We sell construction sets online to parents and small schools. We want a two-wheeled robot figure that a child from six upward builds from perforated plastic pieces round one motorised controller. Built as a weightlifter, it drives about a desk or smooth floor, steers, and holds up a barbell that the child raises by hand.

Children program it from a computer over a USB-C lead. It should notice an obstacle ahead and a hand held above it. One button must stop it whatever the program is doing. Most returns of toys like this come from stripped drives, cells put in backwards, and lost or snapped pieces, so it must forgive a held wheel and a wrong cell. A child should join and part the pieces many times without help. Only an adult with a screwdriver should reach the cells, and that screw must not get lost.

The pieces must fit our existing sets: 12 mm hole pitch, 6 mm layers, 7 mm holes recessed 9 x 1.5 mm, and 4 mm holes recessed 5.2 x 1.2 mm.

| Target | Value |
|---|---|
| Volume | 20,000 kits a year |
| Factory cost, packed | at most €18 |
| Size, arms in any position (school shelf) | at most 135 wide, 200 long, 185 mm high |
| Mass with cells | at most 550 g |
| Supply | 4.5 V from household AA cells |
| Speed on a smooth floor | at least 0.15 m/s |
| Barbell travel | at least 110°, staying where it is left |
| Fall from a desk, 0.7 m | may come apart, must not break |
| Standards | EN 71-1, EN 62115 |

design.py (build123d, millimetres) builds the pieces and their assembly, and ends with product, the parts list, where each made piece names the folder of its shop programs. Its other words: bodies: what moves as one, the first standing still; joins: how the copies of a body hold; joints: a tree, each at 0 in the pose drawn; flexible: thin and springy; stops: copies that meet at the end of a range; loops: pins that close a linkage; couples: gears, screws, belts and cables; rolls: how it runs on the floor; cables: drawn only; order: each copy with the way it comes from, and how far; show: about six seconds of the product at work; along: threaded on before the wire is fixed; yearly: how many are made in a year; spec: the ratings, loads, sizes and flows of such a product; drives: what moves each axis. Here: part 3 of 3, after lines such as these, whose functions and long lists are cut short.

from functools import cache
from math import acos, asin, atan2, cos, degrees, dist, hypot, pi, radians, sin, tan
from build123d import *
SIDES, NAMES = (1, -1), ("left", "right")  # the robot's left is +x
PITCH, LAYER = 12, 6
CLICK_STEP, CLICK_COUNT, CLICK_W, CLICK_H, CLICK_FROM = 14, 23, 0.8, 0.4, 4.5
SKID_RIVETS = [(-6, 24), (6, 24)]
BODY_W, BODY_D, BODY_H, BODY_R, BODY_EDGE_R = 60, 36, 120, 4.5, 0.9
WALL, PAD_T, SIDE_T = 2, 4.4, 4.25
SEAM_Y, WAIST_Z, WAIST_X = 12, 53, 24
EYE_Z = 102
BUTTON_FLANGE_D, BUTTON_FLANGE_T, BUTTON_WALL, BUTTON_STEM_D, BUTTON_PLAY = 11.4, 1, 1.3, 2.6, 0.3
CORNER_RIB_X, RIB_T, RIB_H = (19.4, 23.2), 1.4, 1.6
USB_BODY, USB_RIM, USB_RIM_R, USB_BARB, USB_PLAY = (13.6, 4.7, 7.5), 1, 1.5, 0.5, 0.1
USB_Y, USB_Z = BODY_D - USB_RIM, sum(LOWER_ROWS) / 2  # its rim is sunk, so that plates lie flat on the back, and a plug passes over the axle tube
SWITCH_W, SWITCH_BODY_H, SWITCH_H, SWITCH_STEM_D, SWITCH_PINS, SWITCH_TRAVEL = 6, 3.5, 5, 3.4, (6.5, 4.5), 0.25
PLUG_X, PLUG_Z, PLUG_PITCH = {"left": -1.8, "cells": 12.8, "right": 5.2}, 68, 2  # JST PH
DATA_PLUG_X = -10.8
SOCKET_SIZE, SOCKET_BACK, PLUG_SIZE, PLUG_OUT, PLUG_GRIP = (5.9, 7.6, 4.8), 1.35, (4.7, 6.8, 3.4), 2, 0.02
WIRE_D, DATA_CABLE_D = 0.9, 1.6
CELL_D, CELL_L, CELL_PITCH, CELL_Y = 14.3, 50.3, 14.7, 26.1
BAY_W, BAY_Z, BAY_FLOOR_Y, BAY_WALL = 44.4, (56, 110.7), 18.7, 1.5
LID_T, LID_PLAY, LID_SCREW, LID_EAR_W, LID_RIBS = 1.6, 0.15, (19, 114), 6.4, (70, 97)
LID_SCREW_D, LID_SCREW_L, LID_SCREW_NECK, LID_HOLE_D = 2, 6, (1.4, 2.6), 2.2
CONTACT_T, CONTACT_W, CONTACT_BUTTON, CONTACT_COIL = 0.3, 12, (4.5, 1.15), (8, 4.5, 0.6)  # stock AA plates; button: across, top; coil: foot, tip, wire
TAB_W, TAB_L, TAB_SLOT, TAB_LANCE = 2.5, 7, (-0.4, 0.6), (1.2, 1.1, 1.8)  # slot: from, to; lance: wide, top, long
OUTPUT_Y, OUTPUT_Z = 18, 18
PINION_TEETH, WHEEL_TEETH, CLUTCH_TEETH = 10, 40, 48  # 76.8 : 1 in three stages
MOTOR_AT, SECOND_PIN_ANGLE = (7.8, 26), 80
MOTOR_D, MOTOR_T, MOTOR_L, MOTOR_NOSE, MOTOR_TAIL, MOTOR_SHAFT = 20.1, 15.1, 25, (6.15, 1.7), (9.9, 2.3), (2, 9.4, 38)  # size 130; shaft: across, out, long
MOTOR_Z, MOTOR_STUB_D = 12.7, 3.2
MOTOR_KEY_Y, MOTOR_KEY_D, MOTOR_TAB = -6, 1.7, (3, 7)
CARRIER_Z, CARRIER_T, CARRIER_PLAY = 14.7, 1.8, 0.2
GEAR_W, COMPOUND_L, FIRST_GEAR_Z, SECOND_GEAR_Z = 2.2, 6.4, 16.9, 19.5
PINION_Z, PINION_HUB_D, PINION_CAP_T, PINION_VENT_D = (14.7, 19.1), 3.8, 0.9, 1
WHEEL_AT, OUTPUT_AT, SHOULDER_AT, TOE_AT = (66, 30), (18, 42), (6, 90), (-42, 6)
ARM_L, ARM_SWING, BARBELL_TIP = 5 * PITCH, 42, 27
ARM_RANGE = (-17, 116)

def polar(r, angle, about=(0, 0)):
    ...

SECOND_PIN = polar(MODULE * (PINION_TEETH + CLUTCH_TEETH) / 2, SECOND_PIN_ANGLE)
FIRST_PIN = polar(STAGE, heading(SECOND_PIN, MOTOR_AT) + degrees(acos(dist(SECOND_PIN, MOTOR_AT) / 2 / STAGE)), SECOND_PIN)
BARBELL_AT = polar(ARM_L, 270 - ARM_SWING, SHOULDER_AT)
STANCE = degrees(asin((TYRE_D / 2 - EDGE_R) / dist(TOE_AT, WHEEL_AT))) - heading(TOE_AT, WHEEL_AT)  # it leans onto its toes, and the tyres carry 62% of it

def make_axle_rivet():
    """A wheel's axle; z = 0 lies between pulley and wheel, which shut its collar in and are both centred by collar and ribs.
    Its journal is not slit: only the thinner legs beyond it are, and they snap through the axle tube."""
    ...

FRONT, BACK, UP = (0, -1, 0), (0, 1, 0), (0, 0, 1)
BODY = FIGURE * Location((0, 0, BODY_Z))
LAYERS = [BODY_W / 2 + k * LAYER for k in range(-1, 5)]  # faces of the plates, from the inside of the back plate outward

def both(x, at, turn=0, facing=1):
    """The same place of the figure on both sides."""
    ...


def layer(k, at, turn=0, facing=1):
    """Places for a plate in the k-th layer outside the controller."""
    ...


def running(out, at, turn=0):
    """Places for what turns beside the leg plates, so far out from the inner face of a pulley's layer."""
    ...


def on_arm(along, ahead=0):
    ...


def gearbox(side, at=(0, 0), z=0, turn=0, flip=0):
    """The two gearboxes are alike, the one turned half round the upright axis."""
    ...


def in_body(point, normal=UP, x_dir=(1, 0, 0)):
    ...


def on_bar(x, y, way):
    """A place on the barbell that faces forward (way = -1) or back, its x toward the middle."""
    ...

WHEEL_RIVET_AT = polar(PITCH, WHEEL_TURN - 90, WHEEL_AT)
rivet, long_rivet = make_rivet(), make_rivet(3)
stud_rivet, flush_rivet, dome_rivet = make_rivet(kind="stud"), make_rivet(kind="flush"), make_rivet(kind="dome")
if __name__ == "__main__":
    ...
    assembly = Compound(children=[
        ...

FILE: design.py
        *[place * rivet for at in ((18, 90), (30, 6)) for place in both(LAYERS[3], at)],  # Blue rivet
        *[place * rivet for place in both(LAYERS[3], (6, 6)) + running(2 * LAYER, WHEEL_RIVET_AT)],  # Orange rivet
        *[on_bar(s * 2 * PITCH, 2 * LAYER, way) * rivet for way in (-1, 1) for s in SIDES],  # Yellow rivet
        *[place * rivet for k, turn in ((1, 0), (2, 60)) for place in both(LAYERS[5], on_arm(k * PITCH), turn)],  # Green rivet
        *[place * long_rivet for x, at in ((4, SHOULDER_AT), (3, (66, 78)), (5, BARBELL_AT)) for place in both(LAYERS[x], at)],  # Grey rivet
        *[place * stud_rivet for place in both(LAYERS[2], (6, 102))],  # White stud rivet
        *[place * make_axle_rivet() for place in running(LAYER, WHEEL_AT)],  # Green stud rivet
        *[on_bar(s * PITCH, LAYER, -1) * stud_rivet for s in SIDES],  # Orange stud rivet
        *[place * flush_rivet for at in ((6, 54), (30, 54)) for place in both(LAYERS[2], at)],  # Flush rivet
        *[in_body((s * PITCH, -LAYER, EYE_Z), FRONT) * dome_rivet for s in SIDES],  # Black rivet
        *[place * dome_rivet for at in ((42, 54), (66, 54), (42, 78)) for place in both(LAYERS[0], at, 55, -1)],  # Black rivet
        *[in_body((x, y, -LAYER), (0, 0, -1)) * dome_rivet for x, y in SKID_RIVETS],  # Black rivet
    ])

# ---------------------------------------------------------------- the product

X, Y, Z, DOWN = [1, 0, 0], [0, 1, 0], [0, 0, 1], [0, 0, -1]
YELLOW, BLUE, ORANGE, GREEN = "#fbc24a plastic", "#0a62b4 plastic", "#f8481c plastic", "#a8d848 plastic"
BLACK, WHITE, GREY, CLEAR = "#1c1c1e plastic", "#f4f4f0 plastic", "#b4bab4 plastic", "#c8a020 translucent plastic"
MOTOR = "brushed DC motor size 130, 4.5 V, 10000 rpm, 1.25 A and 4.1 mNm stalled, knurled shaft"
CONTACT = {"material": "spring steel", "finish": "nickel"}
SWITCH = "tact switch 6 x 6 x 5, 12 V 50 mA"


def spot(place):
    return [round(v, 3) for v in place.position]


def leaning(way):
    """A direction of the figure, as it stands."""
    return [round(v, 6) for v in Vector(*way).rotate(Axis.X, STANCE)]


def body_point(x, y, z, *way):
    return ["frame", spot(BODY * Location((x, y, z))), *map(leaning, way)]


def mate(name, i, pair=0):
    """The left (i = 0) or right copy of the pair-th pair of a piece."""
    return f"{name}-{2 * pair + i + 1}"


def pair(name, k=0):
    return [mate(name, i, k) for i in (0, 1)]


def every(name, count):
    return [f"{name}-{k + 1}" for k in range(count)]


def leg_plate(i):
    return ("Yellow leg plate-1", "Black leg plate-1")[i]


def put(copies, way=None, travel=30, path=None, **how):
    step = {"put": [copies] if isinstance(copies, str) else copies, **how}
    return step | ({"from": leaning(way), "travel": travel} if way else {}) | ({"path": [leaning(p) for p in path]} if path else {})


def moulded(folder, finish, material="ABS"):
    return {"folder": folder, "material": material, "finish": finish}


def bodies(i):
    return {
        f"{NAMES[i]} rotor": [mate("Rotor", i), mate("Pinion", i)],
        f"{NAMES[i]} first gear": [mate("Compound gear", i)],
        f"{NAMES[i]} second gear": [mate("Compound gear", i, 1)],
        f"{NAMES[i]} output": [mate(n, i) for n in ("Output shaft", "Clutch gear", "Clutch spring", "Clutch washer", "Clutch screw", "Drive disc", "Drive ring")],
        f"{NAMES[i]} wheel": [mate("Wheel pulley", i), mate("Wheel", i), mate("Tyre", i), mate("Orange rivet", i, 1), mate("Green stud rivet", i)],
        f"{NAMES[i]} arm": [mate("Hinge link", i, 1), mate("Forearm", i), mate("Green rivet", i), mate("Green rivet", i, 1)],
    }


def joints(i):
    s = SIDES[i]
    axes = {"rotor": gearbox(s, MOTOR_AT, PINION_Z[0]), "first gear": gearbox(s, FIRST_PIN, FIRST_GEAR_Z), "second gear": gearbox(s, SECOND_PIN, SECOND_GEAR_Z),
            "output": gearbox(s, z=BODY_W / 2), "wheel": layer(2, WHEEL_AT)[i]}
    return [{"name": f"{NAMES[i]} {n}", "type": "hinge", "on": "frame", "moves": f"{NAMES[i]} {n}", "at": spot(at), "axis": X} for n, at in axes.items()] + [
        {"name": f"{NAMES[i]} shoulder", "type": "hinge", "on": "frame", "moves": f"{NAMES[i]} arm", "at": spot(both(LAYERS[3], SHOULDER_AT)[i]), "axis": [-1, 0, 0],
         "range": list(ARM_RANGE), "holds_by": [mate("Hinge link", i, 1), mate("Hinge link", i)]}]


def couples(i):
    # The motor turns the gears, and the ring the wheel; the train is listed from the wheel backward
    stages = [("second gear", "output", -CLUTCH_TEETH / PINION_TEETH, mate("Compound gear", i, 1), mate("Clutch gear", i)),
              ("first gear", "second gear", -WHEEL_TEETH / PINION_TEETH, mate("Compound gear", i), mate("Compound gear", i, 1)),
              ("rotor", "first gear", -WHEEL_TEETH / PINION_TEETH, mate("Pinion", i), mate("Compound gear", i))]
    return [{"follows": f"{NAMES[i]} {a}", "drive": f"{NAMES[i]} {b}", "ratio": ratio, "between": between} for a, b, ratio, *between in stages] + [
        {"follows": f"{NAMES[i]} output", "drive": f"{NAMES[i]} wheel", "between": [mate("Drive ring", i), mate("Wheel pulley", i)], "friction": True}]


def joins(i):
    m = lambda name, k=0: mate(name, i, k)
    # The green stud rivet turns in the tube that it snaps through. The grey rivets of shoulder and barbell are loose pivot pins, each listed in one of its two bodies
    rivets = {  # each rivet, and the pieces that its barb snaps through
        m("White rivet"): [m("Side plate"), "Front shell-1"],
        m("White stud rivet"): [m("Side plate"), "Front shell-1"],
        m("Flush rivet"): [leg_plate(i), m("Gear cover")],
        m("Flush rivet", 1): [leg_plate(i), m("Gear cover")],
        m("Black rivet"): [m("Spacer", 1), "Front shell-1"],
        m("Black rivet", 1): [m("Back plate"), leg_plate(i)],
        m("Black rivet", 2): [m("Back plate"), leg_plate(i)],
        m("Black rivet", 3): [m("Back plate"), m("Tail plate")],
        m("Black rivet", 4): ["Skid-1", "Rear shell-1"],
        m("Blue rivet"): [m("Rail"), m("Side plate")],
        m("Blue rivet", 1): [m("Foot"), leg_plate(i)],
        m("Orange rivet"): [m("Foot"), leg_plate(i)],
        m("Green stud rivet"): ["Axle tube-1"],
        m("Orange rivet", 1): [m("Wheel"), m("Wheel pulley")],
        m("Grey rivet"): [m("Hinge link", 1), m("Hinge link"), m("Side plate")],
        m("Grey rivet", 1): [m("Rail"), m("Tail plate"), m("Back plate")],
        m("Grey rivet", 2): [m("Forearm"), m("Spacer"), m("Barbell disc")],
        m("Green rivet"): [m("Forearm"), m("Hinge link", 1)],
        m("Green rivet", 1): [m("Forearm"), m("Hinge link", 1)],
        m("White rivet", 1): [m("Barbell disc"), m("Angle bracket")],
        m("White rivet", 2): [m("Barbell disc"), m("Angle bracket", 1)],
        m("Yellow rivet"): [m("Angle bracket"), "Bar-1"],
        m("Yellow rivet", 1): [m("Angle bracket", 1), "Bar-2"],
        m("Orange stud rivet"): pair("Bar"),
        m("Output shaft"): [m("Drive disc")],  # its legs are barbed like a rivet's
    }
    presses = [(m("Pinion"), m("Rotor")), (m("Gear pin"), m("Gear carrier")), (m("Gear pin", 1), m("Gear carrier"))]
    return [[a, b, "snap"] for a, through in rivets.items() for b in through] + [[a, b, "press"] for a, b in presses]


def clutch_steps(i):
    inward = [-SIDES[i], 0, 0]
    return {"group": f"{NAMES[i]} clutch", "steps": [put(mate("Output shaft", i)), *[put(mate(n, i), inward) for n in ("Clutch gear", "Clutch spring", "Clutch washer", "Clutch screw")]]}


def gear_steps(i):
    out = [SIDES[i], 0, 0]
    return [put(mate("Compound gear", i), out), put(mate("Compound gear", i, 1), out), put(f"@{NAMES[i]} clutch", out, 45), put(mate("Gear cover", i), out),
            put(every("Cover screw", 8)[4 * i:4 * i + 4], out)]


def side_steps(i):
    m, out, inward = (lambda name, k=0: mate(name, i, k)), [SIDES[i], 0, 0], [-SIDES[i], 0, 0]
    return [
        put(m("Side plate"), out), put([m("White rivet"), m("White stud rivet")], out),
        put(leg_plate(i), out), put([m("Flush rivet"), m("Flush rivet", 1)], out), put(m("Back plate"), Y, 50), put([m("Black rivet", 1), m("Black rivet", 2)], inward, 15),
        *[put("Axle tube-1", inward)] * (i == 0),
        put(m("Tail plate"), out), put(m("Black rivet", 3), inward, 15), put(m("Foot"), out), put([m("Orange rivet"), m("Blue rivet", 1)], out),
        put(m("Rail"), out), put([m("Blue rivet"), m("Grey rivet", 1)], out),
        {"group": f"{NAMES[i]} disc", "steps": [put(m("Drive disc")), put(m("Drive ring"), out, 15)]},
        put(f"@{NAMES[i]} disc", out),
        put(m("Wheel pulley"), Y, 60), put(m("Green stud rivet"), out, 45),
        {"group": f"{NAMES[i]} road wheel", "steps": [put(m("Wheel")), put(m("Tyre"), out)]},
        put(f"@{NAMES[i]} road wheel", out), put(m("Orange rivet", 1), out, 35),
        put(m("Hinge link"), out), put(m("Hinge link", 1), out), put(m("Grey rivet"), out),
    ]


def arm_steps(i):
    m, out = (lambda name, k=0: mate(name, i, k)), [SIDES[i], 0, 0]
    return [put(m("Spacer"), out), put(m("Forearm"), out), put([m("Green rivet"), m("Green rivet", 1), m("Grey rivet", 2)], out)]


def motor_wire(side, pole, colour):
    """From a tab on the motor's tail, up beside the gear carrier, and over the motors into its plug."""
    x, plug = -side * (MOTOR_L - MOTOR_Z + 1.1), PLUG_X[NAMES[side < 0]] + pole * PLUG_PITCH / 2
    y, z = OUTPUT_Y + side * MOTOR_AT[0] + pole * MOTOR_TAB[0], OUTPUT_Z + MOTOR_AT[1] + MOTOR_TAB[1]
    lane = WIRE_Y + side * 1.2 + pole * WIRE_D * 0.6
    return {"d": WIRE_D, "finish": colour, "through": [
        body_point(x, y, z + 0.2), body_point(x, (y + lane) / 2, z + 2.2), body_point((x + plug) / 2, lane, BAY_Z[0] - 0.7), body_point(plug, WIRE_Y, PLUG_END_Z, Z)]}


def data_cable():
    """From the USB socket forward between clutches and motors, up the open channel before the front motor's nose, and under the board's edge into its plug."""
    gap, motor_z = -(MOTOR_Z + CARRIER_Z) / 2, OUTPUT_Z + MOTOR_AT[1]
    channel = WALL + RIB_H + DATA_CABLE_D / 2 + 0.3
    return {"d": DATA_CABLE_D, "finish": "grey plastic", "through": [
        body_point(0, USB_Y - USB_BODY[2], USB_Z, FRONT), body_point(-LAYER, OUTPUT_Y - 2, USB_Z, (-0.6, -0.8, 0)),
        body_point(gap, LAYER + 1.2, motor_z - PITCH, Z), body_point(gap, channel, motor_z, Z), body_point(gap, LAYER + 3, WAIST_Z + 0.5),
        body_point(DATA_PLUG_X, WIRE_Y, PLUG_END_Z, Z)]}


def cell_leads():
    """From each tab into the cells' plug; the black lead runs down behind the board and between two sockets."""
    plug, lane, near = PLUG_X["cells"], (PLUG_X["cells"] + PLUG_X["right"]) / 2, BAY_FLOOR_Y - BAY_WALL - 1
    plus = [body_point(CELL_PITCH, TAB_Y, BAY_Z[0] + CONTACT_T, Z), body_point(plug + PLUG_PITCH / 2, WIRE_Y, PLUG_END_Z, Z)]
    minus = [body_point(-CELL_PITCH, TAB_Y, BAY_Z[1] - CONTACT_T, DOWN), body_point(-PITCH, near, EYE_Z), body_point(lane, near, PLUG_Z + PITCH, DOWN),
             body_point(lane, near, PLUG_END_Z, DOWN), body_point(lane - 2, SEAM_Y + 1, BAY_Z[0] - 0.5), body_point(plug - PLUG_PITCH / 2, WIRE_Y, PLUG_END_Z, Z)]
    return [{"d": WIRE_D, "finish": colour, "through": way} for colour, way in (("red plastic", plus), ("black plastic", minus))]


WIRE_Y, PLUG_END_Z = SEAM_Y + SOCKET_SIZE[2] / 2, PLUG_Z + SOCKET_BACK - SOCKET_SIZE[1] - PLUG_OUT
TAB_Y = CELL_Y - CONTACT_W / 2 - TAB_L + 0.7
AHEAD, BEHIND = [(0, *polar(1, way - BARBELL_TIP)) for way in (180, 0)]
OPTICS = pair("Front emitter") + pair("Front receiver") + ["Top emitter-1", "Top receiver-1"]
SOCKETS, PLUGS = every("Socket", 3) + ["Data socket-1"], every("Plug", 3) + ["Data plug-1"]

product = {
    "name": "Weightlifter kit robot",
    "yearly": 20000,
    "pieces": {
        "Rear shell": moulded("rear_shell", CLEAR, "PC"),
        "Front shell": moulded("front_shell", CLEAR, "PC"),
        "Gear cover": moulded("gear_cover", CLEAR, "PC"),
        "Battery lid": moulded("battery_lid", CLEAR, "PC"),
        "Sensor insert": moulded("sensor_insert", BLACK),
        "Board guard": moulded("board_guard", CLEAR, "PC"),
        "Button": moulded("button", "#c0201c plastic"),
        "Gear carrier": moulded("gear_carrier", BLACK, "PA6"),
        "Pinion": moulded("pinion", WHITE, "acetal (POM)"),
        "Compound gear": moulded("compound_gear", WHITE, "acetal (POM)"),
        "Clutch gear": moulded("clutch_gear", WHITE, "acetal (POM)"),
        "Output shaft": moulded("output_shaft", BLACK, "PA6"),

        "Clutch spring": {"folder": "clutch_spring", "material": "stainless steel 304", "finish": "stainless steel"},
        "Board": {"folder": "board", "material": "FR4", "finish": "green plastic"},
        "Skid": moulded("skid", BLACK),
        "Side plate": moulded("plate_3x7", BLUE),
        "Back plate": moulded("plate_3x5", YELLOW),
        "Tail plate": moulded("plate_2x5", BLUE),
        "Rail": moulded("plate_2x5", ORANGE),
        "Forearm": moulded("plate_2x5", YELLOW),
        "Yellow leg plate": moulded("plate_5x7", YELLOW),
        "Black leg plate": moulded("plate_5x7", BLACK),
        "Foot": moulded("beam_1x7", YELLOW),
        "Bar": moulded("beam_1x5", ORANGE),
        "Hinge link": moulded("hinge_link", YELLOW),
        "Angle bracket": moulded("angle_bracket", BLACK),
        "Barbell disc": moulded("barbell_disc", BLACK),
        "Spacer": moulded("spacer", WHITE),
        "Drive disc": moulded("drive_disc", BLACK),
        "Wheel pulley": moulded("wheel_pulley", BLACK),
        "Axle tube": moulded("axle_tube", BLACK, "PA6"),
        "Wheel": moulded("wheel", GREY),
        "Tyre": moulded("tyre", "black rubber", "rubber NR"),
        **{f"{name} rivet": moulded("rivet", colour, "acetal (POM)") for name, colour in (("White", WHITE), ("Blue", BLUE), ("Orange", ORANGE), ("Yellow", YELLOW), ("Green", GREEN))},
        "Grey rivet": moulded("long_rivet", GREY, "acetal (POM)"),
        "Black rivet": moulded("dome_rivet", BLACK, "acetal (POM)"),
        "Flush rivet": moulded("flush_rivet", BLACK, "acetal (POM)"),
        **{f"{name} stud rivet": moulded("stud_rivet", colour, "acetal (POM)") for name, colour in (("White", WHITE), ("Orange", ORANGE))},
        "Green stud rivet": moulded("axle_rivet", GREEN, "acetal (POM)"),
        "Motor": {"bought": MOTOR, "material": "steel", "finish": "zinc steel", "grams": 16},
        "Rotor": {"bought": MOTOR, "material": "steel", "finish": "steel", "grams": 0.9},
        "Switch": {"bought": SWITCH, "material": "PA6", "finish": BLACK, "grams": 0.25},
        "Switch plunger": {"bought": SWITCH, "material": "PA6", "finish": BLACK, "grams": 0.03},
        "Front emitter": {"bought": "infrared LED 3 mm, 940 nm, 1.3 V 20 mA 0.03 W", "material": "epoxy", "finish": "#585868 plastic", "grams": 0.15},
        "Top emitter": {"bought": "infrared LED 3 mm, 940 nm, 1.3 V 20 mA 0.03 W, formed leads", "material": "epoxy", "finish": "#585868 plastic", "grams": 0.15},
        "Front receiver": {"bought": "infrared phototransistor SFH309FA, 3 mm, with daylight filter", "material": "epoxy", "finish": BLACK, "grams": 0.15},
        "Top receiver": {"bought": "infrared phototransistor SFH309FA, 3 mm, with daylight filter, formed leads", "material": "epoxy", "finish": BLACK, "grams": 0.15},
        "LED spacer": {"bought": "LED spacer for T-1, 4.2 high", "material": "PA6", "finish": BLACK, "grams": 0.04},
        "Microphone": {"bought": "electret microphone capsule POM-2244P, 6 x 2.2, 2 V 0.5 mA", "material": "aluminium", "finish": "aluminium", "grams": 0.2},
        "Motor driver": {"bought": "dual H-bridge HR8833MTE, 2.7 to 10.8 V, 1.5 A a bridge", "material": "epoxy", "finish": BLACK, "grams": 0.06},
        "Radio module": {"bought": "Bluetooth LE serial module 3.3 V 15 mA, four pins", "material": "FR4", "finish": "green plastic", "grams": 1.5},
        "Socket": {"bought": "JST S2B-PH-K socket, 2 A", "material": "PA6", "finish": WHITE, "grams": 0.2},
        "Plug": {"bought": "JST PHR-2 plug, 2 A", "material": "PA6", "finish": WHITE, "grams": 0.15},
        "Data socket": {"bought": "JST S4B-PH-K socket, 2 A", "material": "PA6", "finish": WHITE, "grams": 0.3},
        "Data plug": {"bought": "JST PHR-4 plug, 2 A", "material": "PA6", "finish": WHITE, "grams": 0.25},
        "USB socket": {"bought": "USB Type-C snap-in panel socket, 5 V 2 A, four leads, 5k1 from each CC pin to ground", "material": "PA6", "finish": BLACK, "grams": 1},
        "Plus contact": {"bought": "AA battery contact 12 x 12, button, with solder tab", **CONTACT, "grams": 0.4},
        "Minus contact": {"bought": "AA battery contact 12 x 12, 6 N conical spring, with solder tab", **CONTACT, "flexible": True, "grams": 0.55},
        "Bridge contact": {"bought": "AA dual battery contact 26.7 x 12, button and 6 N conical spring", **CONTACT, "flexible": True, "grams": 0.9},
        "Cell": {"bought": "CELL AA", "grams": 23},
        "Gear pin": {"bought": "ISO2338 2x12"},
        "Drive ring": {"bought": "O-ring 32 x 4, soft silicone of 40 Shore A", "material": "silicone", "finish": "black rubber", "grams": 1.7},
        "Clutch washer": {"bought": "ISO7089 M2.5"},
        "Clutch screw": {"bought": "TAPPING 2.2x6.5"},
        "Cover screw": {"bought": "TAPPING 2.2x8", "finish": "blackened steel"},
        "Shell screw": {"bought": "TAPPING 2.2x9.5"},
        "Board screw": {"bought": "TAPPING 2.2x6.5"},
        "Lid screw": {"bought": "captive screw M2 x 6, pan head, cross recess, waisted shank", "material": "steel", "finish": "zinc steel", "grams": 0.2,
                      "threads": [{"male": True, "d": LID_SCREW_D, "pitch": 0.4, "from": [0, 0, -LID_SCREW_NECK[1]], "to": [0, 0, -LID_SCREW_L]}]},
        "Lid retainer": {"bought": "nylon retaining washer for a captive screw M2, 1.6 x 4 x 0.5", "material": "PA6", "finish": WHITE, "flexible": True, "grams": 0.01},
        "Lid insert": {"bought": "INSERT M2x4"},
    },
    "bodies": {
        "frame": ["Rear shell-1"],
        **bodies(0),
        **bodies(1),
        # The two spacers are free to turn on their rivets
        "barbell": [*pair("Bar"), *every("Angle bracket", 4), *pair("Barbell disc"), *pair("Spacer"), *pair("White rivet", 1), *pair("White rivet", 2),
                    *every("Yellow rivet", 4), *pair("Orange stud rivet"), *pair("Grey rivet", 2)],
        "button": ["Button-1", "Switch plunger-1"],  # the button only lies on the plunger, and goes through its play alone
    },
    "joins": joins(0) + joins(1) + [[name, "Board-1", "solder"] for name in OPTICS + ["Switch-1", "Microphone-1", "Radio module-1", "Motor driver-1", *SOCKETS]]
    + [[plug, socket, "press"] for plug, socket in zip(PLUGS, SOCKETS)] + [["Lid insert-1", "Rear shell-1", "press"]]
    + [[name, "Rear shell-1", "snap"] for name in ("USB socket-1", "Plus contact-1", "Minus contact-1")],
    "joints": joints(0) + joints(1) + [
        {"name": "barbell", "type": "hinge", "on": "left arm", "moves": "barbell", "at": spot(both(LAYERS[4], BARBELL_AT)[0]), "axis": X},
        {"name": "button", "type": "slide", "on": "frame", "moves": "button", "at": body_point(0, 0, EYE_Z)[1], "axis": leaning(Y), "range": [-BUTTON_PLAY, SWITCH_TRAVEL]},
    ],
    "stops": [
        *[{"joint": f"{NAMES[i]} shoulder", "at": end, "between": [mate("Barbell disc", i), mate(name, i)]}
          for i in (0, 1) for end, name in zip(ARM_RANGE, ("Drive ring", "White rivet"))],
        {"joint": "button", "at": -BUTTON_PLAY, "between": ["Button-1", "Front shell-1"]},
        {"joint": "button", "at": SWITCH_TRAVEL, "between": ["Switch plunger-1", "Switch-1"]},
    ],
    "loops": [{"between": ["barbell", "right arm"], "at": spot(both(LAYERS[4], BARBELL_AT)[1]), "axis": X}],
    "couples": couples(0) + couples(1),
    # Behind cells, fuses and bridge a motor stalls at 0.88 A and 2.6 mNm: x 76.8 at 73%, that is 0.15 N m, and 0.12 on half-used cells. Unloaded it gives 118 rpm;
    #   ring, axle and sliding toes take about 0.025 N m, and leave 0.2 m/s. Gears, pins, clutch and output bearings run in silicone grease.
    # With 12 N at the crest of its 30 degree posts, and the drag of its mesh and sleeve, the clutch lets go at 0.1 N m (friction 0.2; 0.07 at 0.1, 0.15 at 0.3).
    "drives": [{"joint": f"{NAMES[i]} output", "by": [mate("Motor", i), mate("Rotor", i)], "rated": 0.05, "peak": 0.1, "speed": 700} for i in (0, 1)],
    "rolls": {"along": [0, -1, 0], "wheels": [[f"{NAMES[i]} wheel", mate("Tyre", i)] for i in (0, 1)]},
    # Rails: 4.5 V from the three cells, 1.6 A with both motors stalled, through Plug-2, a resettable fuse, a reverse-polarity transistor and a power switch;
    #   behind that switch 3.3 V from the board's regulator, 70 mA, for microcontroller, radio, optics, microphone and its amplifier, buzzer and lamp.
    # The button toggles a latch that works the power switch, so it cuts drives and processor whatever the program does; the processor can only switch off.
    # The motor driver, which has its own interlock, dead time and heat cut-out, drives both motors, the left through Plug-1 and the right through Plug-3, on AWG 26 leads.
    #   It limits each to 1 A; the processor reads both shunts and stops a motor after a second over 0.55 A, and a resettable fuse of 0.5 A in each motor's lead backs that.
    # The USB socket in the back only loads programs: one four-core cable, through the data plug.
    # The driver is reflowed with the board; optics, switch, microphone and radio are soldered to it afterwards. No brakes, no encoders.
    # Each lead is 30 longer than drawn, so that it is plugged in while the face lies beside the rear shell, and then lies folded behind the board
    "cables": [motor_wire(s, pole, colour) for s in SIDES for pole, colour in ((1, "red plastic"), (-1, "black plastic"))] + cell_leads() + [data_cable()],
    # The motors go in with their leads. The cells' pair is soldered to the tabs once the contacts have clicked in, 3.5 from the floor and from the open front,
    #   so its plug passes no slot. The USB plug passes the socket's window, and its lead is laid into its channel from the front when the motor block is in.
    "order": [
        {"group": "right carrier", "steps": [put("Gear carrier-2"), put(["Gear pin-2", "Gear pin-4"], [-1, 0, 0])]},
        {"group": "motor block", "steps": [
            put("Gear carrier-1"), put(["Gear pin-1", "Gear pin-3"], X), put(["Motor-1", "Rotor-1"], [-1, 0, 0]), put(["Motor-2", "Rotor-2"], [-1, 0, 0]),
            put("@right carrier", [-1, 0, 0]), put("Pinion-1", X), put("Pinion-2", [-1, 0, 0])]},
        clutch_steps(0), clutch_steps(1),
        {"group": "main board", "steps": [
            put("Board-1"), put("Motor driver-1", Y), put(SOCKETS, Y), put(every("LED spacer", 4), FRONT), put(OPTICS, FRONT), put(["Switch-1", "Switch plunger-1"], FRONT),
            put(["Microphone-1", "Radio module-1"], FRONT)]},
        {"group": "face", "steps": [
            put("Front shell-1"), put("Button-1", Y), put("Sensor insert-1", Y), put("Board guard-1", Y), put("@main board", Y), put(pair("Board screw"), Y),
            put(PLUGS, path=[[0, 0, -5.2], [0, 20, -5.2]])]},
        put("Rear shell-1"), put("Lid insert-1", Y), put("USB socket-1", Y), put(["Plus contact-1", "Minus contact-1", *pair("Bridge contact")], Y),
        put("@motor block", FRONT, 45), put("@face", FRONT), put(every("Shell screw", 4), Y, 35),
        *gear_steps(0), *gear_steps(1),
        put(every("Cell", 3), Y), put("Lid retainer-1", Y),
        put("Battery lid-1", path=[[0, 0.4, 2.2], [0, 20, 8]], turn={"at": body_point(0, BODY_D - LID_T, BAY_Z[0] + LID_PLAY)[1], "axis": X, "angle": -15}),
        put("Lid screw-1", Y),
        put("Skid-1", DOWN), put(pair("Black rivet", 4), DOWN, 40),
        put(pair("Spacer", 1), FRONT), put(pair("Black rivet"), FRONT),
        *side_steps(0), *side_steps(1),
        {"group": "weight", "steps": [
            put("Bar-2"), put("Bar-1", AHEAD), put(pair("Orange stud rivet"), AHEAD),
            *[put(pair(name, k), way) for k, way in enumerate((AHEAD, BEHIND)) for name in ("Angle bracket", "Yellow rivet")],
            *[step for i, s in enumerate(SIDES) for step in (put(mate("Barbell disc", i), [s, 0, 0]), put([mate("White rivet", i, k) for k in (1, 2)], [s, 0, 0]))]]},
        put("@weight", FRONT, 50), *arm_steps(0), *arm_steps(1),
    ],
    "show": [
        {"move": {"button": SWITCH_TRAVEL}, "seconds": 0.3},
        {"move": {"button": 0}, "seconds": 0.3},
        {"move": {"roll": 150}, "seconds": 1.6},
        {"move": {"left shoulder": 7 * CLICK_STEP, "barbell": 7 * CLICK_STEP}, "seconds": 1.5},
        {"move": {"roll": 0}, "seconds": 1.6},
        {"move": {"left shoulder": 0, "barbell": 0}, "seconds": 1.2},
    ],
    "spec": {"size": [120.8, 152, 145.5], "grams": 480, "volts": 4.5},
}
